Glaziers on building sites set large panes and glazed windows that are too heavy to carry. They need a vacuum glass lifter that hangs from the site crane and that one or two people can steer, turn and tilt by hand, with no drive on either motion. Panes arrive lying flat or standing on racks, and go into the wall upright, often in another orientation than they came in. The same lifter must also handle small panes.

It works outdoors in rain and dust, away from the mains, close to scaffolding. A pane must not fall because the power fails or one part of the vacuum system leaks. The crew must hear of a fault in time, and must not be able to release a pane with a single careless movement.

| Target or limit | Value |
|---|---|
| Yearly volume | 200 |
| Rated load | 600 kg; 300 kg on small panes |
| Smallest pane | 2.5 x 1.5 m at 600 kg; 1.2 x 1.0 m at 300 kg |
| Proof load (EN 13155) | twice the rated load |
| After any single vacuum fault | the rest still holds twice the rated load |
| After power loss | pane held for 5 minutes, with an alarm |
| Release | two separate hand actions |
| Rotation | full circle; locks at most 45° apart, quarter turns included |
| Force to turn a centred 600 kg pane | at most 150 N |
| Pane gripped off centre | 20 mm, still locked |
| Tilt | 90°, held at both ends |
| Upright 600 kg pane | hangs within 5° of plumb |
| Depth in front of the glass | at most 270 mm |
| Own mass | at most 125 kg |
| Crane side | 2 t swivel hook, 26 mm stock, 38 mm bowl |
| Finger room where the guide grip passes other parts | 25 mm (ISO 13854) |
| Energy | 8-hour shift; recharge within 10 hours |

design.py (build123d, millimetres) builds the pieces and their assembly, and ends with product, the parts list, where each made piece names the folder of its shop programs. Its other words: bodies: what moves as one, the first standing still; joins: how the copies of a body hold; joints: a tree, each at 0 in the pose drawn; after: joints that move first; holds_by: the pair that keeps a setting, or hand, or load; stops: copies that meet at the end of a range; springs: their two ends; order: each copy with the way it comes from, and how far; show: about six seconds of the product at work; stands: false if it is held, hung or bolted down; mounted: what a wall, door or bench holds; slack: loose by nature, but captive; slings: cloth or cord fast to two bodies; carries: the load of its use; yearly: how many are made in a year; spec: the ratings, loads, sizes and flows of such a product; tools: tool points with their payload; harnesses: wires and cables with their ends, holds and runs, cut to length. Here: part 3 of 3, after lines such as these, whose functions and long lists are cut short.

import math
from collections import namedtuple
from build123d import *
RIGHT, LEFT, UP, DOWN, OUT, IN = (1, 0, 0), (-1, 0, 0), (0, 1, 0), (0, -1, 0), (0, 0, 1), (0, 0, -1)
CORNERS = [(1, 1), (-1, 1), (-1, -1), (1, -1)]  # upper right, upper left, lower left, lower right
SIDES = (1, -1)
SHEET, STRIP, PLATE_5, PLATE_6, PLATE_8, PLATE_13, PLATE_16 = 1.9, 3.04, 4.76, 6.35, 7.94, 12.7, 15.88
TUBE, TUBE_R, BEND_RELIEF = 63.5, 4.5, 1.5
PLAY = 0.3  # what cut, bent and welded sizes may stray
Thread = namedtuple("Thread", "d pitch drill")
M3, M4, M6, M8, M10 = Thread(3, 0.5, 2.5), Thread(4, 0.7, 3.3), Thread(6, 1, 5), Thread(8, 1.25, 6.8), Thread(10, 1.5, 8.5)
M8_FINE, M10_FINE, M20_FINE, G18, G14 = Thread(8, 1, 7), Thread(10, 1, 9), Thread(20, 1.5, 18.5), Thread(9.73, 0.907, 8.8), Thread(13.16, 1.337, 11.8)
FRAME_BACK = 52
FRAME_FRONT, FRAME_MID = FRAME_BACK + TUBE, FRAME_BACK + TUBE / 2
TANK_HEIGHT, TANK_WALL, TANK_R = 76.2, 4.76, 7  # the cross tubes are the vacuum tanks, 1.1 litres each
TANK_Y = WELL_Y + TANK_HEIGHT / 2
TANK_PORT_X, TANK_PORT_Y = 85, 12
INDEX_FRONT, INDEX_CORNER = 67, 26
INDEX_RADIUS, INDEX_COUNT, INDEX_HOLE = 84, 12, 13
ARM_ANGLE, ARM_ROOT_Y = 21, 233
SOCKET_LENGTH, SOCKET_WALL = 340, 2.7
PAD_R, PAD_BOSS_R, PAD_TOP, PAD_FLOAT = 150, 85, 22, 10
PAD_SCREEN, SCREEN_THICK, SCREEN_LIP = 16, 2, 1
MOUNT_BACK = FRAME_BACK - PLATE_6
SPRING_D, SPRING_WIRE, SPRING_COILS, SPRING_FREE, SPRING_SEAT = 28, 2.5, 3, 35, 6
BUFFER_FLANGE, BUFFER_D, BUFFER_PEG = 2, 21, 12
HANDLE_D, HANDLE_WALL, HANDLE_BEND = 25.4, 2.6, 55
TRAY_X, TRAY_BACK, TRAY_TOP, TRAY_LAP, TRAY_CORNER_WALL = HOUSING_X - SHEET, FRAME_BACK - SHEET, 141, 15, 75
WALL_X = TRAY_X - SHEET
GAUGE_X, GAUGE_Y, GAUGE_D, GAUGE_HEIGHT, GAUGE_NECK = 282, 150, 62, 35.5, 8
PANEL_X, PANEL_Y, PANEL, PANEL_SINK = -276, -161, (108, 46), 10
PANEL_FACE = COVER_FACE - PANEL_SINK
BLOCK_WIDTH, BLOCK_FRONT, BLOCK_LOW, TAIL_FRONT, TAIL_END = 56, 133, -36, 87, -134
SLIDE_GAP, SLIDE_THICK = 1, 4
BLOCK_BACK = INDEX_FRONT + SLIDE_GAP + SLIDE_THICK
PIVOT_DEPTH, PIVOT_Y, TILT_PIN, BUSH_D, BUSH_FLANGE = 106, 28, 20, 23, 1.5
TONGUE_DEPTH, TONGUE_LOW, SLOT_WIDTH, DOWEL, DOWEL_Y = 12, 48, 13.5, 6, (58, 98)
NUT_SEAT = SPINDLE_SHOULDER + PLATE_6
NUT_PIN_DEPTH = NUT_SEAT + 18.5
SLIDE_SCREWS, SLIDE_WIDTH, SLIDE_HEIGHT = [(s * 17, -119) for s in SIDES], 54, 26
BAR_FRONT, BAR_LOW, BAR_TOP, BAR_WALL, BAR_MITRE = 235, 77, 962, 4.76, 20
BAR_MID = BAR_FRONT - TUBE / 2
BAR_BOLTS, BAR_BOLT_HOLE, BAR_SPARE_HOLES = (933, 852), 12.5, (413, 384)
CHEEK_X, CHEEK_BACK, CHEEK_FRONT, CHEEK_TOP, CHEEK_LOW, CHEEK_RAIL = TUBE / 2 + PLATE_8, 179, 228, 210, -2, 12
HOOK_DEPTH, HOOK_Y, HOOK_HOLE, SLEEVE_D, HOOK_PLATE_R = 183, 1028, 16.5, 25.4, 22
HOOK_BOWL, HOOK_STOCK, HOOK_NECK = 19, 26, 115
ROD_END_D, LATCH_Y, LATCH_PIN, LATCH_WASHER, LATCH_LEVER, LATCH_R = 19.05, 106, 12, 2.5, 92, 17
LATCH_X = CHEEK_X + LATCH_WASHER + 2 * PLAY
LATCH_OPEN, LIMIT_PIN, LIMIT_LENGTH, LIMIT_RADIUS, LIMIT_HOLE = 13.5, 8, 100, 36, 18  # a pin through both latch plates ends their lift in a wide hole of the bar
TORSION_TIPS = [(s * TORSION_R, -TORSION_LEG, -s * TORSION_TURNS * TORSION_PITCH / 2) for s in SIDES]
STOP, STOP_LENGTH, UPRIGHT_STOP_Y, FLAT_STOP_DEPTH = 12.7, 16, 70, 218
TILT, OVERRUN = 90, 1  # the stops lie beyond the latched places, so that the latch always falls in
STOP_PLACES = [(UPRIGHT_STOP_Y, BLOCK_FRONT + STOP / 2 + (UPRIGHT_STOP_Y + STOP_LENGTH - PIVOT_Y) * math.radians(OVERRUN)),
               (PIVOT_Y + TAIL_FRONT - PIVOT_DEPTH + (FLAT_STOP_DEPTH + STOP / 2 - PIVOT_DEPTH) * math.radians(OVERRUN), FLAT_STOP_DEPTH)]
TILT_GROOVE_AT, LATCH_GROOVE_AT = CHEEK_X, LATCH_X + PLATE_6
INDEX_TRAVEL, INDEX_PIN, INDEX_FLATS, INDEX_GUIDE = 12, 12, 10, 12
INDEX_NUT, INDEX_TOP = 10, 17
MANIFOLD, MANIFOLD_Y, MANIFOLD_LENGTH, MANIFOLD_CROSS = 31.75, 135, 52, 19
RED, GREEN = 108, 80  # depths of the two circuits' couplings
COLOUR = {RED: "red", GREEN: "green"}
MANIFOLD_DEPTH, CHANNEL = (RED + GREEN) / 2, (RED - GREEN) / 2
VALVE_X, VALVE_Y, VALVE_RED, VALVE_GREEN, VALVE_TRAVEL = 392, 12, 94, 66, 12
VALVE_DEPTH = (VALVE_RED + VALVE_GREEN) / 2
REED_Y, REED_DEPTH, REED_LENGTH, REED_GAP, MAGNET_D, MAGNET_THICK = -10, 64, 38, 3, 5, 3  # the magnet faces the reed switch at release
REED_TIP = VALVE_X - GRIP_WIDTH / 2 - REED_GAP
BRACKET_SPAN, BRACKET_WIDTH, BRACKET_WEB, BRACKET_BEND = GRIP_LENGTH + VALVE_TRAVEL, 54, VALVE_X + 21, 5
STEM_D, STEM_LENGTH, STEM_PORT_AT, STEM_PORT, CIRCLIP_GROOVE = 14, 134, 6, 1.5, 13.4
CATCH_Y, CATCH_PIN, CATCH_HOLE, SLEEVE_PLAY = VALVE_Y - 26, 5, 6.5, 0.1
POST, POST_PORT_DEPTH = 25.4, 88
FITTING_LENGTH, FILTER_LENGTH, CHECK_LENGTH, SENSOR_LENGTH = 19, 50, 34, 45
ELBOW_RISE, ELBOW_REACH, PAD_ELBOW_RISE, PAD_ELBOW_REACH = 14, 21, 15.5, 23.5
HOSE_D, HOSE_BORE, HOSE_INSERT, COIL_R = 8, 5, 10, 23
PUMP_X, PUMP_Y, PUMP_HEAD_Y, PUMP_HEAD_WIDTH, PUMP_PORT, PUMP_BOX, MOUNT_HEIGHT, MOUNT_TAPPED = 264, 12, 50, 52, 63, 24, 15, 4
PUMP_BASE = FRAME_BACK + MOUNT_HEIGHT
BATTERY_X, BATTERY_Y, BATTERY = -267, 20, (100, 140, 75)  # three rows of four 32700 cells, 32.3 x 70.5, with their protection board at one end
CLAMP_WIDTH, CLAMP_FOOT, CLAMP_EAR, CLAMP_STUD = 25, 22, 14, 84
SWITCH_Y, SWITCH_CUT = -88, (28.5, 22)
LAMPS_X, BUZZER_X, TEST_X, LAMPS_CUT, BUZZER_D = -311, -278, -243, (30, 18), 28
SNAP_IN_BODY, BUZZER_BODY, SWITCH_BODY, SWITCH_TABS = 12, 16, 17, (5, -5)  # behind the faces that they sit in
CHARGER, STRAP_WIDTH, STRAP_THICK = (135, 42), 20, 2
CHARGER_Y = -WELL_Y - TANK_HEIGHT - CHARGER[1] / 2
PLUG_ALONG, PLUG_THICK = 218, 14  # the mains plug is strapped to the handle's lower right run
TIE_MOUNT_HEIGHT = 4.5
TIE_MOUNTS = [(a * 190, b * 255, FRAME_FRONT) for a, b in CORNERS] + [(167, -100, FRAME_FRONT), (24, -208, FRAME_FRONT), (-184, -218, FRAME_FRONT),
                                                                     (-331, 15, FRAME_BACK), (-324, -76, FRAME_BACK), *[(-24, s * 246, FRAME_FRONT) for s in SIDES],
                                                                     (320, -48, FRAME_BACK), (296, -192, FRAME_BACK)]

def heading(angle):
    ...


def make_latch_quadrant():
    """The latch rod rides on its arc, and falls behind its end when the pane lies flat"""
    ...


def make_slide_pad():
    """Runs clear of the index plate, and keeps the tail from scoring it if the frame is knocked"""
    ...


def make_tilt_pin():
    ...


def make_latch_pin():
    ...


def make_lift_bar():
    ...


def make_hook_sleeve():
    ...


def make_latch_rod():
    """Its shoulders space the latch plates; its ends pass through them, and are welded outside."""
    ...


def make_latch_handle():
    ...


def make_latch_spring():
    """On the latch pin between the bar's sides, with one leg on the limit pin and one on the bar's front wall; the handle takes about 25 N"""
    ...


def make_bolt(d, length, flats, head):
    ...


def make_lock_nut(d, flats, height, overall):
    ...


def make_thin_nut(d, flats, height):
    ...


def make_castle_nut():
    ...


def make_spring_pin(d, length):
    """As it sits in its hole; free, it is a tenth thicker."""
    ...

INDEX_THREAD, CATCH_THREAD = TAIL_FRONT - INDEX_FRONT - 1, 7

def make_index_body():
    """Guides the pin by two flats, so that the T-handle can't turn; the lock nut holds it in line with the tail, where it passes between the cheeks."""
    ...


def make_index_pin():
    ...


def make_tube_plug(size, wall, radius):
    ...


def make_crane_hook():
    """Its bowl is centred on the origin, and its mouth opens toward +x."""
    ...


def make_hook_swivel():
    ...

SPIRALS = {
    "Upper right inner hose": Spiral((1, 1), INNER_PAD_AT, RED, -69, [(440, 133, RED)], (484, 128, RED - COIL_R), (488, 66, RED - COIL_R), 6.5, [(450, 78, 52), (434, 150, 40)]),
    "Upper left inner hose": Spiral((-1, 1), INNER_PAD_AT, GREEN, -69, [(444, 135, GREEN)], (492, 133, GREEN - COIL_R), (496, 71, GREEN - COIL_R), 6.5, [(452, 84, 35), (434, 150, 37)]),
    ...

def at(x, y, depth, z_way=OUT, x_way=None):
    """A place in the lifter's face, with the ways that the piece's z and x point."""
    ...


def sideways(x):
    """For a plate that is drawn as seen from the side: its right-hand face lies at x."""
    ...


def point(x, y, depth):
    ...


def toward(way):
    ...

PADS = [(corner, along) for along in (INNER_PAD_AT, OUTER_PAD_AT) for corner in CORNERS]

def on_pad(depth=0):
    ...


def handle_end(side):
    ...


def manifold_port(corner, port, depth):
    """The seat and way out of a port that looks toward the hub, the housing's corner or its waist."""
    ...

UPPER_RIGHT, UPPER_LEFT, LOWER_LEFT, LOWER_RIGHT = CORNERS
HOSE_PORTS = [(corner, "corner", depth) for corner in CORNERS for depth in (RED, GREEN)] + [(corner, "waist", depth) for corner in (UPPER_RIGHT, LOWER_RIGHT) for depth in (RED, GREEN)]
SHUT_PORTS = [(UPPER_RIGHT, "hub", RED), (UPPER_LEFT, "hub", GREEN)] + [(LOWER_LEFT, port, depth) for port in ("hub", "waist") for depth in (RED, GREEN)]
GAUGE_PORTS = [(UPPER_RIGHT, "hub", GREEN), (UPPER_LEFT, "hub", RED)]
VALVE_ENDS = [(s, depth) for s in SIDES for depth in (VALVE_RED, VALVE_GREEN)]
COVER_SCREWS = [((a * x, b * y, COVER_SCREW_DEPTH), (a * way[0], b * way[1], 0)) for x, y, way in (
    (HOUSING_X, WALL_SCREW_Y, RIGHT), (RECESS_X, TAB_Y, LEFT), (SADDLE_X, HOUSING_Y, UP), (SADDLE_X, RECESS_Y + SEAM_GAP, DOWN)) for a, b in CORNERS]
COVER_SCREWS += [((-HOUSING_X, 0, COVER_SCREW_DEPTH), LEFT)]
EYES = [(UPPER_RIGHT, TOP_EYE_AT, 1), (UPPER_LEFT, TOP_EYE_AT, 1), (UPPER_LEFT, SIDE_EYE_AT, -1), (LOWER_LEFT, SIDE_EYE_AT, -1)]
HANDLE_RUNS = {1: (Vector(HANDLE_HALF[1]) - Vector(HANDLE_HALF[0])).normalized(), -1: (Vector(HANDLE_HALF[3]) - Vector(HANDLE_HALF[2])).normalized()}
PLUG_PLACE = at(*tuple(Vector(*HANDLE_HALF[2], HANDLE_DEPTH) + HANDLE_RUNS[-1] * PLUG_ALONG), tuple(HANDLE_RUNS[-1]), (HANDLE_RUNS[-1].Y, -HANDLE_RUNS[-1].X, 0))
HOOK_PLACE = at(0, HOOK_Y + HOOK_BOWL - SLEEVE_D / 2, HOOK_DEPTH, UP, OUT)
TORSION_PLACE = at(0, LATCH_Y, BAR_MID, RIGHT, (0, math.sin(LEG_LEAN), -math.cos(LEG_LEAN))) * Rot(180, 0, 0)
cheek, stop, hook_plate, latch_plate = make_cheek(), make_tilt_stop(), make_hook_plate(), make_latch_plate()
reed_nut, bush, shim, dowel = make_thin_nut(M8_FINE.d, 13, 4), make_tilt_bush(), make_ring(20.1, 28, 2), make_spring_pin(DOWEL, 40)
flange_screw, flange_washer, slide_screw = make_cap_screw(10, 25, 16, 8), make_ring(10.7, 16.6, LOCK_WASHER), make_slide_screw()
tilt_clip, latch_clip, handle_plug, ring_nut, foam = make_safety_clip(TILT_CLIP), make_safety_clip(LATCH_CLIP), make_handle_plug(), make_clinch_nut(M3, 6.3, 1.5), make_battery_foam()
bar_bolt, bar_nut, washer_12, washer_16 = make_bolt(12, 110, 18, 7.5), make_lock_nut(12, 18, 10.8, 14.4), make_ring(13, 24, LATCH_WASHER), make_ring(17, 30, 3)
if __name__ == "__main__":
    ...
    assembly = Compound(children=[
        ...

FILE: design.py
        at(0, 0, NUT_SEAT) * make_castle_nut(),  # Castle nut-1
        at(-16, 0, NUT_PIN_DEPTH, RIGHT) * make_spring_pin(4, 32),  # Nut pin-1
        sideways(PLATE_13 / 2) * make_latch_quadrant(),  # Latch quadrant-1
        *[at(-20, y, BLOCK_FRONT - TONGUE_DEPTH / 2, RIGHT) * dowel for y in DOWEL_Y],  # Quadrant dowel
        at(0, SLIDE_SCREWS[0][1], BLOCK_BACK, IN) * make_slide_pad(),  # Slide pad-1
        *[at(x, y, INDEX_FRONT + SLIDE_GAP + 0.32, IN) * slide_screw for x, y in SLIDE_SCREWS],  # Slide screw
        at(0, -INDEX_RADIUS, TAIL_FRONT) * make_index_body(),  # Index body-1
        at(0, -INDEX_RADIUS, TAIL_FRONT, OUT, UP) * make_thin_nut(M20_FINE.d, 30, INDEX_NUT),  # Index nut-1
        at(0, -INDEX_RADIUS, TAIL_FRONT) * make_index_pin(),  # Index pin-1
        *[at(s * BLOCK_WIDTH / 2, PIVOT_Y, PIVOT_DEPTH, (s, 0, 0)) * bush for s in SIDES],  # Tilt bush
        *[at(s * (TUBE / 2 - 0.1), PIVOT_Y, PIVOT_DEPTH, (-s, 0, 0)) * shim for s in SIDES],  # Thrust washer
        at(0, PIVOT_Y, PIVOT_DEPTH, RIGHT) * make_tilt_pin(),  # Tilt pin-1
        *[at(s * (TILT_GROOVE_AT + PLAY), PIVOT_Y, PIVOT_DEPTH, (s, 0, 0), DOWN) * tilt_clip for s in SIDES],  # Tilt clip

        at(0, 0, BAR_MID) * make_lift_bar(),  # Lift bar-1
        at(0, BAR_TOP, BAR_MID, UP) * make_tube_plug(TUBE, BAR_WALL, TANK_R),  # Bar plug-1
        *[sideways(x) * cheek for x in (CHEEK_X, -TUBE / 2)],  # Cheek
        *[at(s * (TUBE - STOP) / 2, y, depth, UP) * stop for y, depth in STOP_PLACES for s in SIDES],  # Tilt stop
        *[sideways(x) * hook_plate for x in (CHEEK_X, -TUBE / 2)],  # Hook plate
        *[at(s * CHEEK_X, y, BAR_MID, (s, 0, 0)) * washer_12 for s in SIDES for y in BAR_BOLTS],  # Bar washer
        *[at(-CHEEK_X - LATCH_WASHER, y, BAR_MID, LEFT) * bar_bolt for y in BAR_BOLTS],  # Bar bolt
        *[at(CHEEK_X + LATCH_WASHER, y, BAR_MID, RIGHT) * bar_nut for y in BAR_BOLTS],  # Bar nut
        at(0, HOOK_Y, HOOK_DEPTH, RIGHT) * make_hook_sleeve(),  # Hook sleeve-1
        *[at(s * CHEEK_X, HOOK_Y, HOOK_DEPTH, (s, 0, 0)) * washer_16 for s in SIDES],  # Hook washer
        at(-CHEEK_X - 3, HOOK_Y, HOOK_DEPTH, LEFT) * make_bolt(16, 110, 24, 10),  # Hook bolt-1
        at(CHEEK_X + 3, HOOK_Y, HOOK_DEPTH, RIGHT) * make_lock_nut(16, 24, 14.8, 19.6),  # Hook nut-1
        HOOK_PLACE * make_crane_hook(),  # Crane hook-1
        HOOK_PLACE * Rot(0, 0, 90) * make_hook_swivel(),  # Hook swivel-1
        *[sideways(x) * latch_plate for x in (LATCH_X + PLATE_6, -LATCH_X)],  # Latch plate
        at(0, LATCH_Y, PIVOT_DEPTH, RIGHT) * make_latch_rod(),  # Latch rod-1
        at(LATCH_X + PLATE_6, LATCH_Y + LATCH_LEVER, BAR_MID, RIGHT) * make_latch_handle(),  # Latch handle-1
        at(-LIMIT_LENGTH / 2, LATCH_Y + LIMIT_RADIUS, BAR_MID, RIGHT) * make_spring_pin(LIMIT_PIN, LIMIT_LENGTH),  # Limit pin-1
        TORSION_PLACE * make_latch_spring(),  # Latch spring-1
        *[at(s * (CHEEK_X + PLAY), LATCH_Y, BAR_MID, (s, 0, 0)) * washer_12 for s in SIDES],  # Latch washer
        at(0, LATCH_Y, BAR_MID, RIGHT) * make_latch_pin(),  # Latch pin-1
        *[at(s * (LATCH_GROOVE_AT + PLAY), LATCH_Y, BAR_MID, (s, 0, 0), IN) * latch_clip for s in SIDES],  # Latch clip
    ])


# The product

WHITE, BLUE, TEAL = "#e6e6e2 paint", "#1429c9 paint", "#2b87a0 rubber"
S355, S235, ALLOY_STEEL, SHEET_ALUMINIUM, BAR_ALUMINIUM = "structural steel S355", "mild steel S235", "alloy steel 42CrMo4", "aluminium 5052-H32", "aluminium 6061-T6"
MADE = {
    (S355, WHITE): ["Upright", "Vacuum tank", "Index plate", "Arm socket", "Lashing eye", "Pad mount", "Mount packer", "Extension arm", "Lift bar", "Cheek", "Tilt stop", "Latch plate", "Latch rod", "Latch handle"],
    (S235, WHITE): ["Guide handle", "Pump tray", "Battery tray", "Valve bracket", "Cover saddle", "Cover tab"],
    (SHEET_ALUMINIUM, BLUE): ["Pump cover", "Battery cover", "Cover strip", "Control panel", "Blanking plate"],
    (BAR_ALUMINIUM, "aluminium"): ["Pad plate", "Manifold", "Gauge post"],
    (ALLOY_STEEL, "nickel"): ["Spindle"],
    (ALLOY_STEEL, "zinc steel"): ["Tilt pin", "Latch pin"],
    ("steel C45", "#35322f paint"): ["Swivel block"],
    ("wear steel 450 HB", "#35322f paint"): ["Latch quadrant"],
    (S355, "zinc steel"): ["Hook plate"],
    (S235, "zinc steel"): ["Battery clamp"],
    ("steel C45", "zinc steel"): ["Hook sleeve"],
    ("rubber EPDM", TEAL): ["Pad seal"],
    ("stainless steel 304", "stainless steel"): ["Pad spring", "Bearing cap"],
    ("stainless spring steel 301", "stainless steel"): ["Latch spring"],
    ("stainless steel 303", "stainless steel"): ["Valve stem"],
    ("brass C360", "brass"): ["Valve sleeve"],
    ("acetal (POM)", "black plastic"): ["Pad buffer", "Slide pad"],
    ("PA12", "black plastic"): ["Valve grip"],
    ("FR4", "green"): ["Control board"],
}
STANDARD = {
    "Cover screw": "ISO7380 M4x8", "Manifold screw": "ISO7380 M4x10", "Ring screw": "ISO7380 M3x6", "Board screw": "ISO7380 M3x6", "Post screw": "ISO7380 M6x12",
    "Pump screw": "ISO4762 M4x6", "Flange screw": "ISO4762 M10x25", "Bar bolt": "ISO4017 M12x110", "Hook bolt": "ISO4017 M16x110", "Pad screw": "ISO4017 M8x45",
    "Pump nut": "ISO10511 M4", "Clamp nut": "ISO10511 M4", "Bar nut": "ISO7040 M12", "Hook nut": "ISO7040 M16", "Index nut": "ISO4035 M20x1.5", "Reed nut": "ISO4035 M8x1",
    "Latch washer": "ISO7089 M12", "Bar washer": "ISO7089 M12", "Hook washer": "ISO7089 M16",
    "Clinch nut": "CLINCH M4", "Saddle nut": "CLINCH M4", "Cover nut": "CLINCH M3", "Clamp stud": "STUD M4x10", "Standoff": "STANDOFF M3x10", "Arm washer": "ISO7089 M12",
}


def thread(size, start, end, male=True):
    start, end = ([0, 0, v] if isinstance(v, (int, float)) else list(v) for v in (start, end))
    return {"male": male, "d": size.d, "pitch": size.pitch, "from": start, "to": end}


def unit(name, material, finish, grams, *threads, **more):
    return {"bought": name, "material": material, "finish": finish, "grams": grams, **({"threads": list(threads)} if threads else {}), **more}


PORT_STUD, BUZZER_THREAD = thread(G18, 0, -6), Thread(BUZZER_D, 1.5, None)
GAUGE, HOOK = "back-entry vacuum gauge 63 for panels, -1 to 0 bar, G1/4", "swivel eye hook 2 t with thrust bearing, grade 80"
INDEX, CATCH = "index plunger with T-handle and rotation lock M20x1.5, pin 12, travel 12, spring return", "short index plunger M10x1, pin 5, travel 5, spring return"
RIVET = "blind rivet 3 x 8, dome, aluminium, grip 3.5 to 5"
UNITS = {
    "Slide screw": {"bought": "ISO10642 M4x20", "finish": "brass"},
    "Quadrant dowel": unit("slotted spring pin ISO 8752 6 x 40, heavy duty", "spring steel", "zinc steel", 5),
    "Limit pin": unit("slotted spring pin ISO 8752 8 x 100, heavy duty", "spring steel", "zinc steel", 23),
    "Tilt clip": unit("SL safety clip for a 20 mm pin, groove 16", "spring steel", "zinc steel", 7, flexible=True),
    "Latch clip": unit("SL safety clip for a 12 mm pin, groove 9", "spring steel", "zinc steel", 3, flexible=True),
    "Flange washer": unit("pair of wedge-locking washers M10, DIN 25201", "steel", "zinc steel", 2),
    "Battery foam": unit("self-adhesive EPDM foam pad 25 x 25 x 3", "foam", "black rubber", 0.3),
    "Valve seal": {"bought": "ORING 14x2"},
    "Valve magnet": {"bought": "MAGNET 5x3"},
    "Reed sensor": unit("sealed reed proximity sensor M8x1 x 38, normally open, 0.5 A, with leads", "PA6-GF30", "black plastic", 8, thread(M8_FINE, 0, REED_LENGTH)),
    "Cover seal": unit("self-adhesive closed-cell EPDM foam tape 12 x 4", "foam", "black rubber", 0.7),
    "Cover rivet": unit(RIVET, "aluminium AlMg3.5", "aluminium", 0.16, set=True),  # its blind end swells once it is in its hole
    "Rivet mandrel": unit(RIVET, "mild steel", "zinc steel", 0.21),
    "Tie mount": unit("self-adhesive cable tie mount 19 x 19", "ABS", "black plastic", 1),
    "Frame plug": unit("tube end plug for tube 63.5 x 63.5", "polyethylene", "black plastic", 20),
    "Arm plug": unit("tube end plug for tube 57 x 57", "polyethylene", "black plastic", 17),
    "Bar plug": unit("tube end plug for tube 63.5 x 63.5, thick wall", "polyethylene", "black plastic", 20),
    "Handle plug": unit("tube end plug for round tube 25.4", "polyethylene", "black plastic", 2),
    "Arm pin": unit("clevis pin ISO2341 B 12 x 75, zinc-plated", "steel", "zinc steel", 76),
    "Arm clip": unit("R-clip 2.5 mm, for 9 to 13 mm pin, DIN11024, zinc-plated", "spring steel", "zinc steel", 4.1, flexible=True),
    "Pad screen": unit(f"suction cup screen {PAD_SCREEN} x {SCREEN_THICK}", "brass", "brass", 3),  # its mesh isn't drawn
    "Pad guide": unit("spacer sleeve 16 x 8.4 x 30 for M8, zinc-plated steel", "steel", "zinc steel", 34),
    "Pad washer": unit("large or penny washer ISO7093 M8, 24 x 2, zinc steel", "mild steel", "zinc steel", 6.2),
    "Pad elbow": unit("push-in elbow G1/4, 8 mm tube, swivelling, 10 bar", "brass", "black plastic", 21, thread(G14, 0, -6)),
    "Valve elbow": unit("push-in elbow G1/8, 6 mm tube, swivelling, 10 bar", "brass", "nickel", 13, PORT_STUD),
    "Tank elbow": unit("push-in elbow G1/8, 6 mm tube, swivelling, 10 bar", "brass", "nickel", 13, PORT_STUD),
    "Gauge elbow": unit("vacuum push-in elbow G1/8 for 4 mm tube, nickel-plated", "brass", "nickel", 11, PORT_STUD),
    "Hose fitting": unit("push-in pneumatic fitting G1/8, 6 mm tube, straight, 10 bar", "brass", "nickel", 14, PORT_STUD),
    "Post elbow": unit("vacuum push-in elbow G1/8 for 4 mm tube, nickel-plated", "brass", "nickel", 11, PORT_STUD),
    **{name: unit("blanking plug G1/8 with O-ring, hexagon socket 5", "brass", "nickel", 7, PORT_STUD) for name in ("Screw plug", "Drain plug")},
    "Coupling": unit("self-closing quick coupling DN5 for vacuum, G1/4, with plug for 8 mm hose", "brass", "nickel", 70, thread(G14, 0, -8)),
    "Filter": unit("in-line water trap and vacuum filter with a hydrophobic membrane, clear, with drain cock, G1/8 swivelling, 6 mm tube", "PC", "clear", 30, PORT_STUD),
    "Check valve": unit("non-return valve for vacuum G1/8, 6 mm tube", "brass", "nickel", 24, PORT_STUD),
    "Vacuum sensor": unit("vacuum sensor 0 to -1 bar, G1/8, 5 V 10 mA, output rising with the vacuum from 0.5 to 4.5 V", "stainless steel", "stainless steel", 45, PORT_STUD),
    "Gauge": unit(GAUGE, "stainless steel", "stainless steel", 109, thread(G14, 0, -11)),
    "Gauge dial": unit(GAUGE, "aluminium", "white paint", 3),
    "Gauge pointer": unit(GAUGE, "aluminium", "black paint", 0.2),
    "Gauge window": unit(GAUGE, "PC", "clear", 4),
    "Stem circlip": unit("shaft circlip DIN 471 14 x 1, groove 13.4 x 1.1", "spring steel", "stainless steel", 0.65, flexible=True),
    "Grommet": unit("push-in rubber grommet with a tapered lip, 12 mm hole, bore 8, 2 mm panel", "rubber", "black rubber", 1),
    "Catch body": unit(CATCH, "steel", "zinc steel", 8, thread(M10_FINE, 0, -CATCH_THREAD)),
    "Catch pin": unit(CATCH, "steel", "black plastic", 10),
    "Index body": unit(INDEX, "steel", "blackened steel", 62, thread(M20_FINE, INDEX_NUT + 1, -INDEX_THREAD)),
    "Index pin": unit(INDEX, "steel", "black plastic", 70),
    "Vacuum pump": unit("twin-head diaphragm vacuum pump 12 V 60 W, 2 x 16 l/min, -85 kPa", "aluminium", "grey paint", 1700,
                        *[thread(G18, (-PUMP_HEAD_WIDTH / 2, s * PUMP_HEAD_Y, PUMP_PORT), (8 - PUMP_HEAD_WIDTH / 2, s * PUMP_HEAD_Y, PUMP_PORT), False) for s in SIDES]),
    "Pump mount": unit("rubber buffer mount 15 x 15 M4, stud 10 mm and tapped hole", "steel and rubber", "black rubber", 8, thread(M4, 0, -10), thread(M4, MOUNT_HEIGHT, MOUNT_HEIGHT - MOUNT_TAPPED, False)),
    "Battery": unit("LiFePO4 battery pack 12.8 V 18 Ah, 4S3P of 32700 cells, shrink-wrapped, with protection board, thermistor and leads", "PVC", "dark grey plastic", 2100),
    "Main switch": unit("snap-in rocker switch with splash cap, cut-out 28.5 x 22, 1-pole, 16 A", "pa66", "white plastic", 12),
    "Test switch": unit("snap-in momentary rocker switch with splash cap and leads, cut-out 28.5 x 22, 1-pole, 1 A", "pa66", "dark grey plastic", 10),
    "Buzzer": unit("panel buzzer 12 V 20 mA, 95 dB", "ABS", "black plastic", 14, thread(BUZZER_THREAD, -1, -BUZZER_BODY)),
    "Buzzer nut": unit("ring nut M28x1.5", "ABS", "black plastic", 2, thread(BUZZER_THREAD, 0, 5, False)),
    "Charge indicator": unit("snap-in panel indicator with three LEDs, green, yellow and red, 12 V 15 mA, common anode", "ABS", "black plastic", 8),
    "Charger": unit("sealed LiFePO4 charger, 100 to 240 V in, 14.4 V 3 A out, IP65, double insulated", "ABS", "grey plastic", 400),
    "Mains plug": unit("moulded Europlug 2.5 A", "PVC", "black plastic", 20),
    "Charger strap": unit("hook-and-loop strap 20 mm", "fabric", "black fabric", 10),
    "Plug strap": unit("hook-and-loop strap 30 mm", "fabric", "black fabric", 6),
    "Rear hub bush": unit("flanged composite bush 40 x 44 x 16, flange 53, bronze-backed with PTFE lining", "bronze", "bronze", 45),
    "Front hub bush": unit("flanged composite bush 30 x 34 x 16, flange 42, bronze-backed with PTFE lining", "bronze", "bronze", 35),
    "Castle nut": unit("castle nut DIN 935 M20x1.5", "steel", "zinc steel", 72, thread(M20_FINE, 0, 22, False)),
    "Nut pin": unit("slotted spring pin ISO 8752 4 x 32, heavy duty", "spring steel", "zinc steel", 2),
    "Tilt bush": unit("flanged composite bush 20 x 23 x 16.5, flange 30", "mild steel strip with sintered bronze and PTFE lining", "tin-plated steel", 16),
    "Thrust washer": unit("shim ring 20 x 28 x 2, steel, DIN 988", "steel", "steel", 5),  # nominal; picked to the lift bar's width, for 0.2 to 0.5 of end play
    "Crane hook": unit(HOOK, "alloy steel", "#e8862a paint", 1000),
    "Hook swivel": unit(HOOK, "alloy steel", "#e8862a paint", 750),
    **{name: unit(f"heat-set PU spiral hose 8 x 5, {COLOUR[hose.depth]}, {abs(hose.turns)} turns", "TPU", "#e01f30 plastic" if hose.depth == RED else "#0c7a4e plastic",
                  round(12 + 5.5 * abs(hose.turns)), flexible=True, tube=HOSE_D) for name, hose in SPIRALS.items()},
}


def copies(name, *numbers):
    return [f"{name}-{n}" for n in numbers]


def every(name, count, first=1):
    return copies(name, *range(first, first + count))


def put(names, way=None, travel=40, **more):
    return {"put": [names] if isinstance(names, str) else names, **({"from": toward(way), "travel": travel} if way else {}), **more}


def move(seconds, **joints):
    return {"move": joints, "seconds": seconds}


def floats(travel):
    return {f"float {k}": travel for k in range(1, len(PADS) + 1)}


def arm_way(corner, turn=0, sign=1):
    way = heading(ARM_ANGLE + turn) * sign
    return (corner[0] * way.X, corner[1] * way.Y, 0)


def coupling_of(hose):
    return f"Coupling-{2 * CORNERS.index(hose.corner) + 1 + (hose.depth == GREEN)}"


NUMBERED = list(enumerate(CORNERS, 1))
NUMBER = {1: 1, -1: 2}  # of the right or upper copy, and of the left or lower one
TRAY, COVER = {1: "Pump tray-1", -1: "Battery tray-1"}, {1: "Pump cover-1", -1: "Battery cover-1"}
PORT_PARTS = [(f"{name}-{k}", port) for name, ports in (("Hose fitting", HOSE_PORTS), ("Screw plug", SHUT_PORTS), ("Gauge elbow", GAUGE_PORTS),
              ("Filter", [(LOWER_RIGHT, "hub", d) for d in (RED, GREEN)]), ("Vacuum sensor", [(UPPER_LEFT, "waist", d) for d in (RED, GREEN)])) for k, port in enumerate(ports, 1)]

# All welds are MAG fillets; those round the tanks' ends are closed and leak-tested, those of the trays are stitched. The aluminium panel is TIG-welded.
WELDS = [
    *[(f"Vacuum tank-{NUMBER[b]}", f"Upright-{NUMBER[a]}") for a, b in CORNERS],
    *[("Index plate-1", other) for other in every("Upright", 2) + every("Vacuum tank", 2)],
    *[pair for k, (a, b) in NUMBERED for pair in (
        (f"Arm socket-{k}", f"Upright-{NUMBER[a]}"), (f"Pad mount-{k}", f"Arm socket-{k}"), ("Guide handle-1", f"Arm socket-{k}"),
        (f"Cover saddle-{k}", f"Vacuum tank-{NUMBER[b]}"), (f"Cover tab-{k}", f"Upright-{NUMBER[a]}"),
        (f"Mount packer-{k}", f"Extension arm-{k}"), (f"Pad mount-{k + 4}", f"Mount packer-{k}"))],
    *[(f"Lashing eye-{k}", f"Arm socket-{CORNERS.index(corner) + 1}") for k, (corner, _, _) in enumerate(EYES, 1)],
    *[(TRAY[s], f"Upright-{NUMBER[s]}") for s in SIDES], ("Valve bracket-1", "Pump tray-1"),
    *[pair for k in (1, 2) for pair in ((f"Cheek-{k}", "Lift bar-1"), (f"Tilt stop-{k}", f"Cheek-{k}"), (f"Tilt stop-{k + 2}", f"Cheek-{k}"), ("Latch rod-1", f"Latch plate-{k}"))],
    ("Latch handle-1", "Latch plate-1"), ("Control panel-1", COVER[-1]),
]
PRESSED = [
    *[pair for k, (a, b) in NUMBERED for pair in ((f"Frame plug-{k}", f"Upright-{NUMBER[a]}"), (f"Arm plug-{k}", f"Extension arm-{k}"), (f"Clinch nut-{k}", TRAY[a]), (f"Standoff-{k}", TRAY[-1]))],
    *[(name, TRAY[-1]) for name in every("Clamp stud", 2) + ["Clinch nut-5"]],
    *[(name, "Swivel block-1") for name in every("Tilt bush", 2) + every("Quadrant dowel", 2) + ["Rear hub bush-1", "Front hub bush-1"]],
    *[(f"Pad screen-{k}", f"Pad seal-{k}") for k in range(1, 9)],
    *zip(every("Rivet mandrel", 6), every("Cover rivet", 6)),  # a set rivet grips its mandrel's stub
    *[(f"Saddle nut-{k + more}", f"Cover saddle-{k}") for k, _ in NUMBERED for more in (0, 4)],
    *[(name, COVER[s]) for s, k in NUMBER.items() for name in every("Cover nut", 3, 3 * k - 2)],
    *[(f"{name}-1", coupling_of(hose)) for name, hose in SPIRALS.items()],  # the plug's union nut clamps the hose on a nipple
    *[(f"Gauge {part}-{k}", f"Gauge-{k}") for k in (1, 2) for part in ("pointer", "window")],
    *[pair for k in (1, 2) for pair in ((f"Handle plug-{k}", "Guide handle-1"), ("Limit pin-1", f"Latch plate-{k}"))],
    ("Bar plug-1", "Lift bar-1"), ("Nut pin-1", "Spindle-1"),
]

# Frame, arms, lift bar and latch are powder-coated after their last weld, with their threads and fits masked.
# Screws and plungers that have no lock nut or wedge washers get medium threadlocker; pipe threads get sealant.
ORDER = [
    put("Index plate-1"),
    *[put(f"Vacuum tank-{NUMBER[s]}", (0, s, 0)) for s in SIDES],
    *[put(f"Upright-{NUMBER[s]}", (s, 0, 0)) for s in SIDES],
    *[put(f"Arm socket-{k}", arm_way(corner)) for k, corner in NUMBERED],
    put(every("Lashing eye", 4), OUT), put(every("Pad mount", 4), IN), put(every("Cover tab", 4), OUT),
    *[step for k, (_, b) in NUMBERED for step in (
        {"group": f"saddle {k}", "steps": [put(f"Cover saddle-{k}"), put(f"Saddle nut-{k}", (0, b, 0), 10), put(f"Saddle nut-{k + 4}", (0, -b, 0), 10)]}, put(f"@saddle {k}", OUT))],
    {"group": "pump tray", "steps": [put(TRAY[1]), put(copies("Clinch nut", 1, 4), LEFT, 10), put("Valve bracket-1", RIGHT)]},
    {"group": "battery tray", "steps": [put(TRAY[-1]), put(copies("Clinch nut", 2, 3, 5), RIGHT, 10), put(every("Standoff", 4) + every("Clamp stud", 2), IN, 15)]},
    put("@pump tray", IN, 120), put("@battery tray", IN, 120), put("Guide handle-1", OUT),
    put(copies("Frame plug", 1, 2), UP), put(copies("Frame plug", 3, 4), DOWN), *[put(f"Handle plug-{k}", handle_end(s), 20) for s, k in NUMBER.items()],
    put("Spindle-1", IN, 120), put(every("Flange washer", 6), IN), put(every("Flange screw", 6), IN), put(every("Tie mount", len(TIE_MOUNTS)), OUT, 100),

    *[step for k, corner in NUMBERED for step in (
        {"group": f"manifold {k}", "steps": [put(f"Manifold-{k}"), *[put(name, manifold_port(*port)[1], 10) for name, port in PORT_PARTS if port[0] == corner]]},
        put(f"@manifold {k}", path=[toward((-6 * corner[0], 0, 0)), toward((0, 0, 100))]),
        put(every("Manifold screw", 2, 2 * k - 1), (corner[0], 0, 0), 15), put(every("Coupling", 2, 2 * k - 1), (corner[0], 0, 0), 15))],
    *[step for s, k in NUMBER.items() for step in (
        {"group": f"gauge {k}", "steps": [put(f"Gauge post-{k}"), put(f"Post elbow-{k}", (-s, 0, 0), 10), put([f"Gauge-{k}", f"Gauge dial-{k}", f"Gauge pointer-{k}", f"Gauge window-{k}"], OUT, 15)]},
        put(f"@gauge {k}", OUT, 100), put(f"Post screw-{k}", IN, 15),
        {"group": f"sleeve {k}", "steps": [put(f"Valve sleeve-{k}"), put(f"Valve seal-{k}", UP, 10), put(f"Valve seal-{k + 2}", DOWN, 10)]})],
    put(every("Grommet", 4), RIGHT, 10),
    {"group": "reed", "steps": [put("Reed sensor-1"), put("Reed nut-2", RIGHT)]}, put("@reed", LEFT), put("Reed nut-1", RIGHT, 26),
    {"group": "slider", "steps": [put("Valve grip-1"), put("Valve magnet-1", LEFT, 10), put("@sleeve 1", LEFT), put("@sleeve 2", LEFT)]},
    put("@slider", OUT, 100), put(every("Valve stem", 2), UP, 135),
    put(copies("Stem circlip", 1, 2), UP, 8), put(copies("Stem circlip", 3, 4), DOWN, 8), put(copies("Valve elbow", 1, 2), UP, 10), put(copies("Valve elbow", 3, 4), DOWN, 10),
    put(["Catch body-1", "Catch pin-1"], RIGHT, 15), put(every("Tank elbow", 4), OUT, 15), put(every("Drain plug", 2), IN, 10),
    {"group": "pump", "steps": [put("Vacuum pump-1"), put(every("Check valve", 2), LEFT, 10), put(every("Pump mount", 4), IN, 10), put(every("Pump screw", 4), OUT, 15)]},
    put("@pump", OUT, 110), put(every("Pump nut", 4), IN, 15),
    put("Control board-1", OUT, 100), put(every("Board screw", 4), OUT, 10), put("Main switch-1", LEFT, 30), put(every("Cover seal", 4), OUT),
    {"group": "clamp", "steps": [put("Battery clamp-1"), put(every("Battery foam", 2), IN, 90)]},
    put("Battery-1", OUT, 100), put("@clamp", OUT, 100), put(every("Clamp nut", 2), OUT, 10),
    put("Charger-1", DOWN), put("Charger strap-1", in_place="wound"), put("Mains plug-1", IN, 20), put("Plug strap-1", in_place="wound"),
    {"group": "cover 1", "steps": [put(COVER[1]), put(every("Cover nut", 3), IN, 30)]},
    {"group": "cover 2", "steps": [put(COVER[-1]), put("Control panel-1", IN), put(every("Cover nut", 3, 4), IN, 30), put("Blanking plate-1", IN), put(every("Cover rivet", 6) + every("Rivet mandrel", 6), OUT, 10),
                                   put(["Charge indicator-1", "Buzzer-1", "Test switch-1"], OUT, 30), put("Buzzer nut-1", IN, 30)]},
    put(every("Cover strip", 2), OUT), put("@cover 1", OUT), put("@cover 2", OUT),

    *[put([f"Cover screw-{k}" for k, (_, screw_way) in enumerate(COVER_SCREWS, 1) if screw_way == way], way, 12) for way in (RIGHT, LEFT, UP, DOWN)],
    put(["Green gauge ring-1", "Red gauge ring-1"], OUT), put(every("Ring screw", 6), OUT, 10),

    *[step for k, corner in NUMBERED for step in (
        {"group": f"arm {k}", "steps": [put(f"Extension arm-{k}"), put(f"Mount packer-{k}", IN), put(f"Pad mount-{k + 4}", IN), put(f"Arm plug-{k}", arm_way(corner))]},
        put(f"@arm {k}", arm_way(corner), SOCKET_LENGTH), put(f"Arm pin-{k}", arm_way(corner, 90, corner[1]), 80), put(f"Arm washer-{k}", arm_way(corner, 90, -corner[1]), 15), put(f"Arm clip-{k}", arm_way(corner)))],
    put(every("Pad buffer", 8), IN, 10), put(every("Pad spring", 8), IN, 25),
    *[step for k, (corner, _) in enumerate(PADS, 1) for step in (
        {"group": f"pad {k}", "steps": [put(f"Pad plate-{k}"), put(f"Pad seal-{k}", IN), put(f"Pad screen-{k}", IN, 10), put(f"Pad elbow-{k}", OUT, 10)]},  # the seal is moulded on its plate
        put(f"@pad {k}", IN), *[put(every(name, 2, 4 * k - 2 - s), path=[toward((0, 0, lift)), toward(arm_way(corner, 90, 60 * s)), toward((0, 0, 5))])
                                for name, lift in (("Pad guide", 33), ("Pad washer", 10), ("Pad screw", 46)) for s in SIDES])],
    *[put(f"{name}-1", in_place="threaded") for name in SPIRALS],  # each is led under the handle, and pushed in at both ends

    {"group": "plunger", "steps": [put(["Index body-1", "Index pin-1"]), put("Index nut-1", IN, 45)]},
    {"group": "block", "steps": [
        put("Swivel block-1"), put("Latch quadrant-1", OUT), put(every("Quadrant dowel", 2), RIGHT, 60), put("Tilt bush-1", RIGHT), put("Tilt bush-2", LEFT),
        put("Rear hub bush-1", IN), put("Front hub bush-1", OUT), put("Slide pad-1", IN), put(every("Slide screw", 2), IN), put("@plunger", OUT)]},
    put("@block", OUT, 100), put("Bearing cap-1", OUT), put("Castle nut-1", OUT), put("Nut pin-1", RIGHT),
    {"group": "latch", "steps": [put("Latch rod-1"), put("Latch plate-1", RIGHT), put("Latch plate-2", LEFT), put("Latch handle-1", RIGHT)]},
    *[{"group": f"cheek {k}", "steps": [put(f"Cheek-{k}"), put(copies("Tilt stop", k, k + 2), way)]} for k, way in ((1, LEFT), (2, RIGHT))],
    {"group": "bar", "steps": [put("Lift bar-1"), put("@cheek 1", RIGHT), put("@cheek 2", LEFT), put("@latch", path=[toward((0, 10, 0)), toward((0, 0, -150))]),
                               put(copies("Latch washer", 1, 2), OUT), put("Latch spring-1", path=[toward((0, -66, 0)), toward((0, 0, -35)), toward((0, -100, 0))]),
                               put("Latch pin-1", LEFT, 120), put(every("Latch clip", 2), IN, 25), put("Limit pin-1", RIGHT, 110), put("Bar plug-1", UP)]},
    put("@bar", path=[toward((0, 22, 0)), toward((0, 0, 150))]), put(every("Thrust washer", 2), DOWN, 60), put("Tilt pin-1", RIGHT, 100), put(every("Tilt clip", 2), DOWN),
    put("Hook plate-1", RIGHT), put("Hook plate-2", LEFT), put(copies("Bar washer", 3, 4), LEFT), put(every("Bar bolt", 2), LEFT, 120), put(copies("Bar washer", 1, 2), RIGHT), put(every("Bar nut", 2), RIGHT),
    {"group": "hook", "steps": [put(["Crane hook-1", "Hook swivel-1"]), put("Hook sleeve-1", RIGHT, 70)]},
    put("@hook", UP, 120), put("Hook washer-2", LEFT), put("Hook bolt-1", LEFT, 120), put("Hook washer-1", RIGHT), put("Hook nut-1", RIGHT),
]


# Hoses and wires; none crosses the tilt or the rotation

def end(on, by, place, way, **more):
    return {"on": on, "by": by, "at": point(*place), "out": toward(way), **more}


def port_end(port, length=FITTING_LENGTH, by="fitting"):
    seat, way = manifold_port(*port)
    return end(next(name for name, other in PORT_PARTS if other == port), by, Vector(seat) + Vector(way) * length, way)


def board_end(reference, **more):
    return {"board": "Control board-1", "ref": reference, **more}


def tie(number, bundle, along):
    x, y, depth = TIE_MOUNTS[number - 1]
    return {"tie": f"Tie mount-{number}", "at": point(x, y, depth + TIE_MOUNT_HEIGHT + bundle / 2 + 0.2), "along": toward(along)}


def run(*stations):
    return [point(*station) if isinstance(station, tuple) else station for station in stations]


def harness(name, ends, runs, **more):
    return {"name": name, "after": "Plug strap-1", "ends": ends, "runs": runs, **more}


def hose_of(circuit, first, last, d=6):
    return {"kind": f"{COLOUR[circuit]} PU hose", "d": d, "from": first, "to": last}


def single_hose(name, circuit, first, last, *stations, d=6):
    return harness(f"{COLOUR[circuit].title()} {name} hose", {"a": first, "b": last}, [run("a", *stations, "b")], cables=[hose_of(circuit, "a", "b", d)])


def tank_end(number, y):
    return end(f"Tank elbow-{number}", "fitting", (TANK_PORT_X + ELBOW_REACH, y, FRAME_FRONT + ELBOW_RISE), RIGHT)


def valve_end(side, depth):
    return end(f"Valve elbow-{VALVE_ENDS.index((side, depth)) + 1}", "fitting", (VALVE_X - ELBOW_REACH, VALVE_Y + side * (STEM_LENGTH / 2 + ELBOW_RISE), depth), LEFT)


def gauge_hose(number, side, circuit, length):
    outer, inner = side * (WALL_X - MANIFOLD - ELBOW_RISE), side * (GAUGE_X - POST / 2 - ELBOW_RISE)
    return single_hose("gauge", circuit, end(f"Gauge elbow-{number}", "fitting", (outer, MANIFOLD_Y - ELBOW_REACH, circuit), DOWN),
                       end(f"Post elbow-{number}", "fitting", (inner, GAUGE_Y - ELBOW_REACH, POST_PORT_DEPTH), DOWN),
                       length, ((outer + inner) / 2, 95, (circuit + POST_PORT_DEPTH) / 2), d=4)


def cross_hoses(name, right, left, ties):
    """Both circuits, from a right-hand manifold through the duct to the left-hand one."""
    ends, runs = {}, [run("right", 218, "middle", 170, "left")]
    for hold, corner in (("right", right), ("left", left)):
        for circuit, length, depth in ((RED, 180, 120), (GREEN, 195, 104)):
            ends[f"{hold} {COLOUR[circuit]}"] = port_end((corner, "corner", circuit))
            runs.append(run(f"{hold} {COLOUR[circuit]}", length, (corner[0] * 300, corner[1] * 204, depth), (corner[0] * 262, corner[1] * 228, 126), hold))
    return harness(name, ends, runs, holds={hold: tie(number, 12, LEFT) for hold, number in zip(("right", "middle", "left"), ties)},
                   cables=[hose_of(circuit, f"right {colour}", f"left {colour}") for circuit, colour in COLOUR.items()])


# Each vacuum circuit: pads, manifolds with gauge and sensor, filter with water trap, slide valve, tank, non-return valve, one head of the pump.
# Gripping, the pump starts at -70 kPa and stops at -78. At -70 kPa and a friction of 0.5, both circuits hold 3.2 times the rated load, and one alone 1.6 times.
# The buzzer sounds at -60 kPa, or if a sensor's output leaves 0.4 to 4.6 V.
# At release the reed sensor closes: the buzzer is silent, and the pump recharges the tanks for 20 seconds and stops. A broken lead counts as gripping.
# Rails: 12.8 V from the battery (J1, fuse F1 10 A), charged at 14.4 V 3 A (J2) and switched by the main switch (J3).
# Pump 5 A: F2 7.5 A and Q1, J4. Controller U2: F4 1 A and U1, 5 V 40 mA. Lamps 45 mA: F5 and Q3 to Q5, J7. Test switch: J7. Reed sensor: J8.
# Vacuum sensors, 5 V 10 mA: F6 and J5, F7 and J6.
# No two power leads share a plug: battery XT30 (J1), charger JST VH 3 (J2), main switch JST VH 2 (J3), pump Mini-Fit Jr 2 (J4).
# Buzzer 20 mA: F3, ahead of F1 and the main switch, and Q2, J7. It sounds whenever the valve grips and the controller doesn't hold it quiet.
# Only the hand valve vents the pads: switching off stops the pump, keeps the vacuum and sounds the buzzer.
HARNESSES = [
    *[single_hose("pump", circuit, end(f"Check valve-{NUMBER[s]}", "fitting", (PUMP_X - PUMP_HEAD_WIDTH / 2 - CHECK_LENGTH, PUMP_Y + s * PUMP_HEAD_Y, PUMP_BASE + PUMP_PORT), LEFT),
                  tank_end(2 - s, s * (TANK_Y - TANK_PORT_Y)), length, (178, PUMP_Y + s * 85, 130), (176, s * 180, 130), (140, s * 211, 130)) for circuit, s, length in ((RED, 1, 225), (GREEN, -1, 250))],
    single_hose("tank", RED, tank_end(2, TANK_Y + TANK_PORT_Y), valve_end(1, VALVE_RED), 360, (175, 222, 129), (215, 150, 124), (250, 98, 104), (310, 93, 94)),
    single_hose("tank", GREEN, tank_end(4, -TANK_Y - TANK_PORT_Y), valve_end(1, VALVE_GREEN), 570, (190, -224, 128), (221, -170, 116), (221, -100, 87), (224, 50, 80), (255, 92, 69), (310, 93, 66)),
    *[single_hose("valve", circuit, valve_end(-1, depth), port_end((LOWER_RIGHT, "hub", circuit), FILTER_LENGTH), 215, (275, -69, depth), (231, -102, (depth + circuit) / 2))
      for circuit, depth in ((RED, VALVE_RED), (GREEN, VALVE_GREEN))],
    *[single_hose("side", circuit, port_end((LOWER_RIGHT, "waist", circuit)), port_end((UPPER_RIGHT, "waist", circuit)), 205) for circuit in COLOUR],
    cross_hoses("Upper cross hoses", UPPER_RIGHT, UPPER_LEFT, (1, 10, 2)), cross_hoses("Lower cross hoses", LOWER_RIGHT, LOWER_LEFT, (4, 11, 3)),
    gauge_hose(1, 1, GREEN, 88), gauge_hose(2, -1, RED, 88),
    harness("Battery leads", {"board": board_end("J1"),
                              "pack": end("Battery-1", "lead", (BATTERY_X + CLAMP_WIDTH, BATTERY_Y - BATTERY[1] / 2, FRAME_BACK + BATTERY[2] - 15), DOWN)},
            [run("board", 90, "pack")], wires=[["BAT", "board.2", "pack.1", "AWG16 red", 5], ["GND", "board.1", "pack.2", "AWG16 black", 5]]),
    harness("Switch leads", {"board": board_end("J3"), "switch": end("Main switch-1", "spade 6.3", (20 - TRAY_X, SWITCH_Y, MANIFOLD_DEPTH), RIGHT, row=toward(DOWN), pitch=10)},
            [run("board", 75, "switch")], wires=[["+12V", "board.1", "switch.1", "AWG16 orange", 5], ["FUSED", "board.2", "switch.2", "AWG16 red", 5]]),
    harness("Pump, charger and valve", {"pump": end("Vacuum pump-1", "lead", (PUMP_X - PUMP_BOX / 2, PUMP_Y, PUMP_BASE + 59), LEFT), "pump plug": board_end("J4"),
                                       "charger": end("Charger-1", "lead", (-CHARGER[0] / 2, CHARGER_Y + 9, FRAME_MID), LEFT), "charger plug": board_end("J2"),
                                       "reed": end("Reed sensor-1", "lead", (REED_TIP - REED_LENGTH, REED_Y, REED_DEPTH), LEFT), "reed plug": board_end("J8")},
            [run("pump", 185, (190, 8, 125), (168, -40, 123), "upright", 246, (167, -185, 123), (135, -202, 123), (80, -200, 121), "duct"),
             {"via": run("duct", 214, (-120, -212, 124), "bay"), "cover": "ties"}, run("bay", 125, (-228, -183, 113), "pump plug"),
             run("charger", 172, (-98, -268, 110), (-114, -260, 135), (-142, -235, 134), "bay", 145, (-222, -175, 124), "charger plug"),
             run("reed", 50, "floor", 165, (323, -160, 58), "corner", 325, (238, -192, 68), (221, -192, 112), (195, -196, 118), (130, -207, 119), "duct"), run("bay", 115, (-232, -194, 114), "reed plug")],
            holds={"upright": tie(5, 5, DOWN), "duct": tie(6, 5.5, LEFT), "bay": tie(7, 9.5, LEFT), "floor": tie(12, 3, DOWN), "corner": tie(13, 3, LEFT)},
            wires=[["PUMP+", "pump plug.1", "pump.1", "1 mm2 red", 5], ["PUMP-", "pump plug.2", "pump.2", "1 mm2 black", 5],
                   ["VALVE", "reed plug.1", "reed.1", "AWG24 yellow", 0.01], ["GND", "reed plug.2", "reed.2", "AWG24 blue", 0.01]],
            cables=[{"kind": "2x1 cable", "d": 6.1, "from": "charger plug", "to": "charger", "cores": [["FUSED", "1", "1", "red", 3], ["GND", "3", "2", "black", 3]]}]),
    harness("Signal leads", {**{f"{colour} sensor": port_end((UPPER_LEFT, "waist", circuit), SENSOR_LENGTH, "lead") for circuit, colour in COLOUR.items()},
                             "red plug": board_end("J5", keyed="red housing"), "green plug": board_end("J6", keyed="green housing")},
            [run("red sensor", 85, "upper"), run("green sensor", 70, "upper"), run("upper", 95, "lower"),
             *[run("lower", length, (x, -103, depth), plug) for plug, length, x, depth in (("red plug", 70, -304, 80), ("green plug", 85, -299, 84))]],
            holds={"upper": tie(8, 4.5, DOWN), "lower": tie(9, 4.5, DOWN)},
            wires=[[net, f"{colour} plug.{pin}", f"{colour} sensor.{pin}", f"AWG24 {wire}", 0.01] for colour in COLOUR.values()
                   for pin, (net, wire) in enumerate(((f"{colour.upper()}+", "brown"), (colour.upper(), "black"), ("GND", "blue")), 1)]),
    harness("Panel leads", {"plug": board_end("J7"), **{name: end(on, "lead", (x, PANEL_Y, PANEL_FACE - body), IN) for name, on, x, body in (
                ("lamps", "Charge indicator-1", LAMPS_X, SNAP_IN_BODY), ("buzzer", "Buzzer-1", BUZZER_X, BUZZER_BODY), ("test", "Test switch-1", TEST_X, SNAP_IN_BODY))}},
            [run("plug", 120, (-296, -130, 108), (-302, -152, 86), "lamps"), run("plug", 115, (-284, -130, 108), (-280, -152, 84), "buzzer"),
             run("plug", 125, (-272, -130, 108), (-255, -154, 90), "test")],
            wires=[*[[net, f"plug.{pin}", f"lamps.{pin}", f"AWG24 {wire}", 0.05] for pin, (net, wire) in enumerate((("LAMP1", "grey"), ("LAMP2", "violet"), ("LAMP3", "white"), ("LAMP+", "orange")), 1)],
                   ["ALARM+", "plug.5", "buzzer.1", "AWG24 red", 0.02], ["ALARM-", "plug.6", "buzzer.2", "AWG24 black", 0.02],
                   ["TEST", "plug.7", "test.1", "AWG24 brown", 0.01], ["GND", "plug.8", "test.2", "AWG24 blue", 0.01]]),
    harness("Mains cord", {"charger": end("Charger-1", "lead", (CHARGER[0] / 2, CHARGER_Y, FRAME_MID), RIGHT),
                           "plug": {"on": "Mains plug-1", "by": "mould", "at": list((PLUG_PLACE * Pos(0, (HANDLE_D + PLUG_THICK) / 2, 32)).position), "out": toward(tuple(HANDLE_RUNS[-1]))}},
            [run("charger", 265, (150, -320, 92), (235, -385, 112), "plug")],
            cables=[{"kind": "2x0.75 mains cable H05VVH2-F", "d": 6, "from": "plug", "to": "charger", "cores": [["L", "1", "1", "brown", 0.5], ["N", "2", "2", "blue", 0.5]]}]),
]

product = {
    "name": "Eight-pad vacuum glass lifter",
    "yearly": 200,
    "pieces": {
        **{name: {"folder": name.lower().replace(" ", "_"), "material": material, "finish": finish} for (material, finish), names in MADE.items() for name in names},
        "Red gauge ring": {"folder": "gauge_ring", "material": SHEET_ALUMINIUM, "finish": "#d8203c paint"},
        "Green gauge ring": {"folder": "gauge_ring", "material": SHEET_ALUMINIUM, "finish": "#1d9a78 paint"},
        **{name: {"bought": size, "finish": "zinc steel"} for name, size in STANDARD.items()},
        **UNITS,
    },
    "bodies": {
        "crane": ["Hook swivel-1"],
        "hook": ["Crane hook-1"],
        "lift bar": ["Hook sleeve-1", "Hook bolt-1", "Hook nut-1", "Lift bar-1", "Bar plug-1", "Latch spring-1", *every("Tilt stop", 4), *every("Bar washer", 4),
                     *[c for name in ("Hook washer", "Hook plate", "Bar bolt", "Bar nut", "Cheek", "Thrust washer") for c in every(name, 2)]],
        "latch": ["Latch rod-1", "Latch handle-1", "Limit pin-1", *every("Latch plate", 2), *every("Latch washer", 2)],
        "latch pin": ["Latch pin-1", *every("Latch clip", 2)],
        "tilt pin": ["Tilt pin-1", *every("Tilt clip", 2)],
        "block": ["Swivel block-1", "Latch quadrant-1", "Rear hub bush-1", "Front hub bush-1", "Slide pad-1", "Index body-1", "Index nut-1",
                  *[c for name in ("Tilt bush", "Quadrant dowel", "Slide screw") for c in every(name, 2)]],
        "index pin": ["Index pin-1"],
        # With their pins and hoses off, the extension arms pull out for work on four pads; here they count as frame
        "frame": [c for count, names in {
            1: ["Index plate", "Guide handle", "Pump tray", "Battery tray", "Valve bracket", "Pump cover", "Battery cover", "Green gauge ring", "Red gauge ring", "Catch body", "Vacuum pump",
                "Battery", "Battery clamp", "Control board", "Main switch", "Buzzer", "Buzzer nut", "Charge indicator", "Charger", "Charger strap", "Mains plug", "Plug strap",
                "Spindle", "Bearing cap", "Castle nut", "Nut pin", "Control panel", "Blanking plate", "Test switch", "Reed sensor", *SPIRALS],
            2: ["Upright", "Vacuum tank", "Cover strip", "Gauge elbow", "Filter", "Vacuum sensor", "Gauge post", "Post screw", "Post elbow", "Gauge", "Gauge dial", "Gauge pointer", "Gauge window",
                "Valve stem", "Check valve", "Clamp stud", "Clamp nut", "Battery foam", "Handle plug", "Reed nut", "Drain plug"],
            4: ["Arm socket", "Lashing eye", "Cover seal", "Cover saddle", "Cover tab", "Frame plug", "Extension arm", "Mount packer", "Arm plug", "Arm pin", "Arm washer", "Arm clip",
                "Manifold", "Stem circlip", "Valve elbow", "Grommet", "Tank elbow", "Pump mount", "Pump screw", "Pump nut", "Standoff", "Board screw"],
            6: ["Ring screw", "Cover nut", "Cover rivet", "Rivet mandrel", "Screw plug", "Flange screw", "Flange washer"], 8: ["Pad mount", "Pad spring", "Pad buffer", "Manifold screw", "Coupling", "Saddle nut"],
            5: ["Clinch nut"], 12: ["Hose fitting"], 13: ["Tie mount"], 17: ["Cover screw"],
        }.items() for name in names for c in every(name, count)],
        "slider": ["Valve grip-1", "Valve magnet-1", *every("Valve sleeve", 2), *every("Valve seal", 4)],
        "catch": ["Catch pin-1"],
        **{f"pad {k}": [f"Pad plate-{k}", f"Pad seal-{k}", f"Pad screen-{k}", f"Pad elbow-{k}", *[c for name in ("Pad guide", "Pad washer", "Pad screw") for c in every(name, 4, 4 * k - 3)]] for k in range(1, 9)},
    },
    "joins": [
        *[[*pair, "weld"] for pair in WELDS], *[[*pair, "press"] for pair in PRESSED],
        *[[f"Pad seal-{k}", f"Pad plate-{k}", "overmould"] for k in range(1, 9)],
        ["Main switch-1", TRAY[-1], "snap"], *[[name, "Control panel-1", "snap"] for name in ("Test switch-1", "Charge indicator-1")],
        *[[name, "Blanking plate-1", "stake"] for name in every("Cover rivet", 6)],
        ["Valve magnet-1", "Valve grip-1", "glue"], *[[f"Cover seal-{k}", f"Arm socket-{k}", "glue"] for k, _ in NUMBERED],
        *[[f"{name} clip-{k}", f"{name} pin-1", "snap"] for name in ("Tilt", "Latch") for k in (1, 2)],
        *[[f"Gauge dial-{k}", f"Gauge-{k}", "glue"] for k in (1, 2)],
        *[[name, "Battery clamp-1", "glue"] for name in every("Battery foam", 2)],
        *[[f"Tie mount-{k}", base, "glue"] for k, base in enumerate([*copies("Upright", 1, 2, 2, 1, 1), "Vacuum tank-2", "Upright-2", TRAY[-1], TRAY[-1], *every("Vacuum tank", 2), TRAY[1], TRAY[1]], 1)],
        ["Charger strap-1", "Charger-1", "tie"], ["Charger strap-1", "Vacuum tank-2", "tie"], ["Plug strap-1", "Mains plug-1", "tie"], ["Plug strap-1", "Guide handle-1", "tie"],
    ],
    "joints": [
        {"name": "swivel", "type": "hinge", "on": "crane", "moves": "hook", "at": point(0, HOOK_Y + HOOK_NECK, HOOK_DEPTH), "axis": toward(UP)},
        {"name": "hang", "type": "hinge", "on": "hook", "moves": "lift bar", "at": point(0, HOOK_Y, HOOK_DEPTH), "axis": toward(RIGHT), "slack": True},
        {"name": "latch", "type": "hinge", "on": "lift bar", "moves": "latch", "at": point(0, LATCH_Y, BAR_MID), "axis": toward(RIGHT), "range": [0, LATCH_OPEN]},
        {"name": "tilt", "type": "hinge", "on": "lift bar", "moves": "block", "at": point(0, PIVOT_Y, PIVOT_DEPTH), "axis": toward(LEFT), "range": [-OVERRUN, TILT + OVERRUN],
         "after": {"latch": LATCH_OPEN}, "holds_by": ["Latch rod-1", "Swivel block-1"]},  # lying flat, the rod holds the block by its quadrant
        # Both pins float between their clips
        *[{"name": name, "type": "hinge", "on": "lift bar", "moves": name, "at": point(0, y, depth), "axis": toward(RIGHT)}
          for name, y, depth in (("latch pin", LATCH_Y, BAR_MID), ("tilt pin", PIVOT_Y, PIVOT_DEPTH))],
        {"name": "index", "type": "slide", "on": "block", "moves": "index pin", "at": point(0, -INDEX_RADIUS, TAIL_FRONT), "axis": toward(OUT), "range": [0, INDEX_TRAVEL]},
        {"name": "rotation", "type": "hinge", "on": "block", "moves": "frame", "at": point(0, 0, PIVOT_DEPTH), "axis": toward(OUT),
         "after": {"index": INDEX_TRAVEL}, "holds_by": ["Index pin-1", "Index plate-1"]},
        {"name": "catch", "type": "slide", "on": "frame", "moves": "catch", "at": point(BRACKET_WEB, CATCH_Y, VALVE_DEPTH), "axis": toward(RIGHT), "range": [0, CATCH_PIN]},
        {"name": "valve", "type": "slide", "on": "frame", "moves": "slider", "at": point(VALVE_X, VALVE_Y, VALVE_RED), "axis": toward(UP), "range": [0, VALVE_TRAVEL],
         "after": {"catch": CATCH_PIN}, "holds_by": ["Catch pin-1", "Valve grip-1"]},
        # Each pad also rocks a few degrees on its spring, within the play of its sleeves
        *[{"name": f"float {k}", "type": "slide", "on": "frame", "moves": f"pad {k}", "at": list(place.position), "axis": toward(OUT), "range": [0, PAD_FLOAT]} for k, place in enumerate(on_pad(MOUNT_BACK), 1)],
    ],
    "stops": [
        {"joint": "latch", "at": 0, "between": ["Latch rod-1", "Cheek-1"]}, {"joint": "latch", "at": LATCH_OPEN, "between": ["Limit pin-1", "Cheek-1"]},
        {"joint": "tilt", "at": -OVERRUN, "between": ["Swivel block-1", "Tilt stop-1"]}, {"joint": "tilt", "at": TILT + OVERRUN, "between": ["Swivel block-1", "Tilt stop-3"]},
        *[{"joint": "valve", "at": end, "between": ["Valve grip-1", "Valve bracket-1"]} for end in (0, VALVE_TRAVEL)],
        *[{"joint": f"float {k}", "at": 0, "between": [f"Pad washer-{4 * k}", f"Pad mount-{k}"]} for k in range(1, 9)],
        *[{"joint": f"float {k}", "at": PAD_FLOAT, "between": [f"Pad plate-{k}", f"Pad buffer-{k}"]} for k in range(1, 9)],
    ],
    "springs": [{"copy": f"Pad spring-{k}", "from": ["frame", list(top.position)], "to": [f"pad {k}", list(seat.position)]}
                for k, (top, seat) in enumerate(zip(on_pad(MOUNT_BACK - BUFFER_FLANGE), on_pad(PAD_TOP - SPRING_SEAT)), 1)]
    + [{"copy": "Latch spring-1", **{key: [body, list((TORSION_PLACE * Pos(tip)).position)] for key, body, tip in zip(("to", "from"), ("latch", "lift bar"), TORSION_TIPS)}}],
    "slings": [[f"{name}-1", "frame", f"pad {k}"] for k, name in enumerate(SPIRALS, 1)],
    "harnesses": HARNESSES,
    "order": ORDER,
    "show": [
        move(0.2, catch=CATCH_PIN), move(0.2, valve=VALVE_TRAVEL), move(0.3, **floats(PAD_FLOAT - 2)), move(0.2, valve=0), move(0.3, catch=0, index=INDEX_TRAVEL, **floats(0)),
        move(1.4, rotation=90, swivel=25), move(0.2, index=0, latch=LATCH_OPEN), move(1.4, tilt=TILT), move(0.2, latch=0),
        move(0.2, latch=LATCH_OPEN), move(1.1, tilt=0), move(0.2, latch=0, index=INDEX_TRAVEL), move(1.1, rotation=0, swivel=0), move(0.2, index=0),
    ],
    "tools": [{"on": "Index plate-1", "at": point(0, 0, 0), "payload_kg": 600}],  # the eight pads hold the pane, whose middle lies behind the index plate
    "carries": [{"on": every("Pad plate", 8), "newtons": 11800}],  # twice the rated 600 kg, the proof load of EN 13155
    "stands": False,
    "mounted": ["Hook swivel-1"],
    "spec": {"size": [2225, None, None], "grams": 113000, "volts": 12, "watts": 60,
             "flows": [{"of": "air", "bar": -0.8, "in": point(VALVE_X, VALVE_Y - BRACKET_SPAN / 2, depth), "out": point(VALVE_X, VALVE_Y + BRACKET_SPAN / 2, depth),
                        "open": {"valve": 0}, "shut": {"valve": VALVE_TRAVEL}} for depth in (VALVE_RED, VALVE_GREEN)]},
}
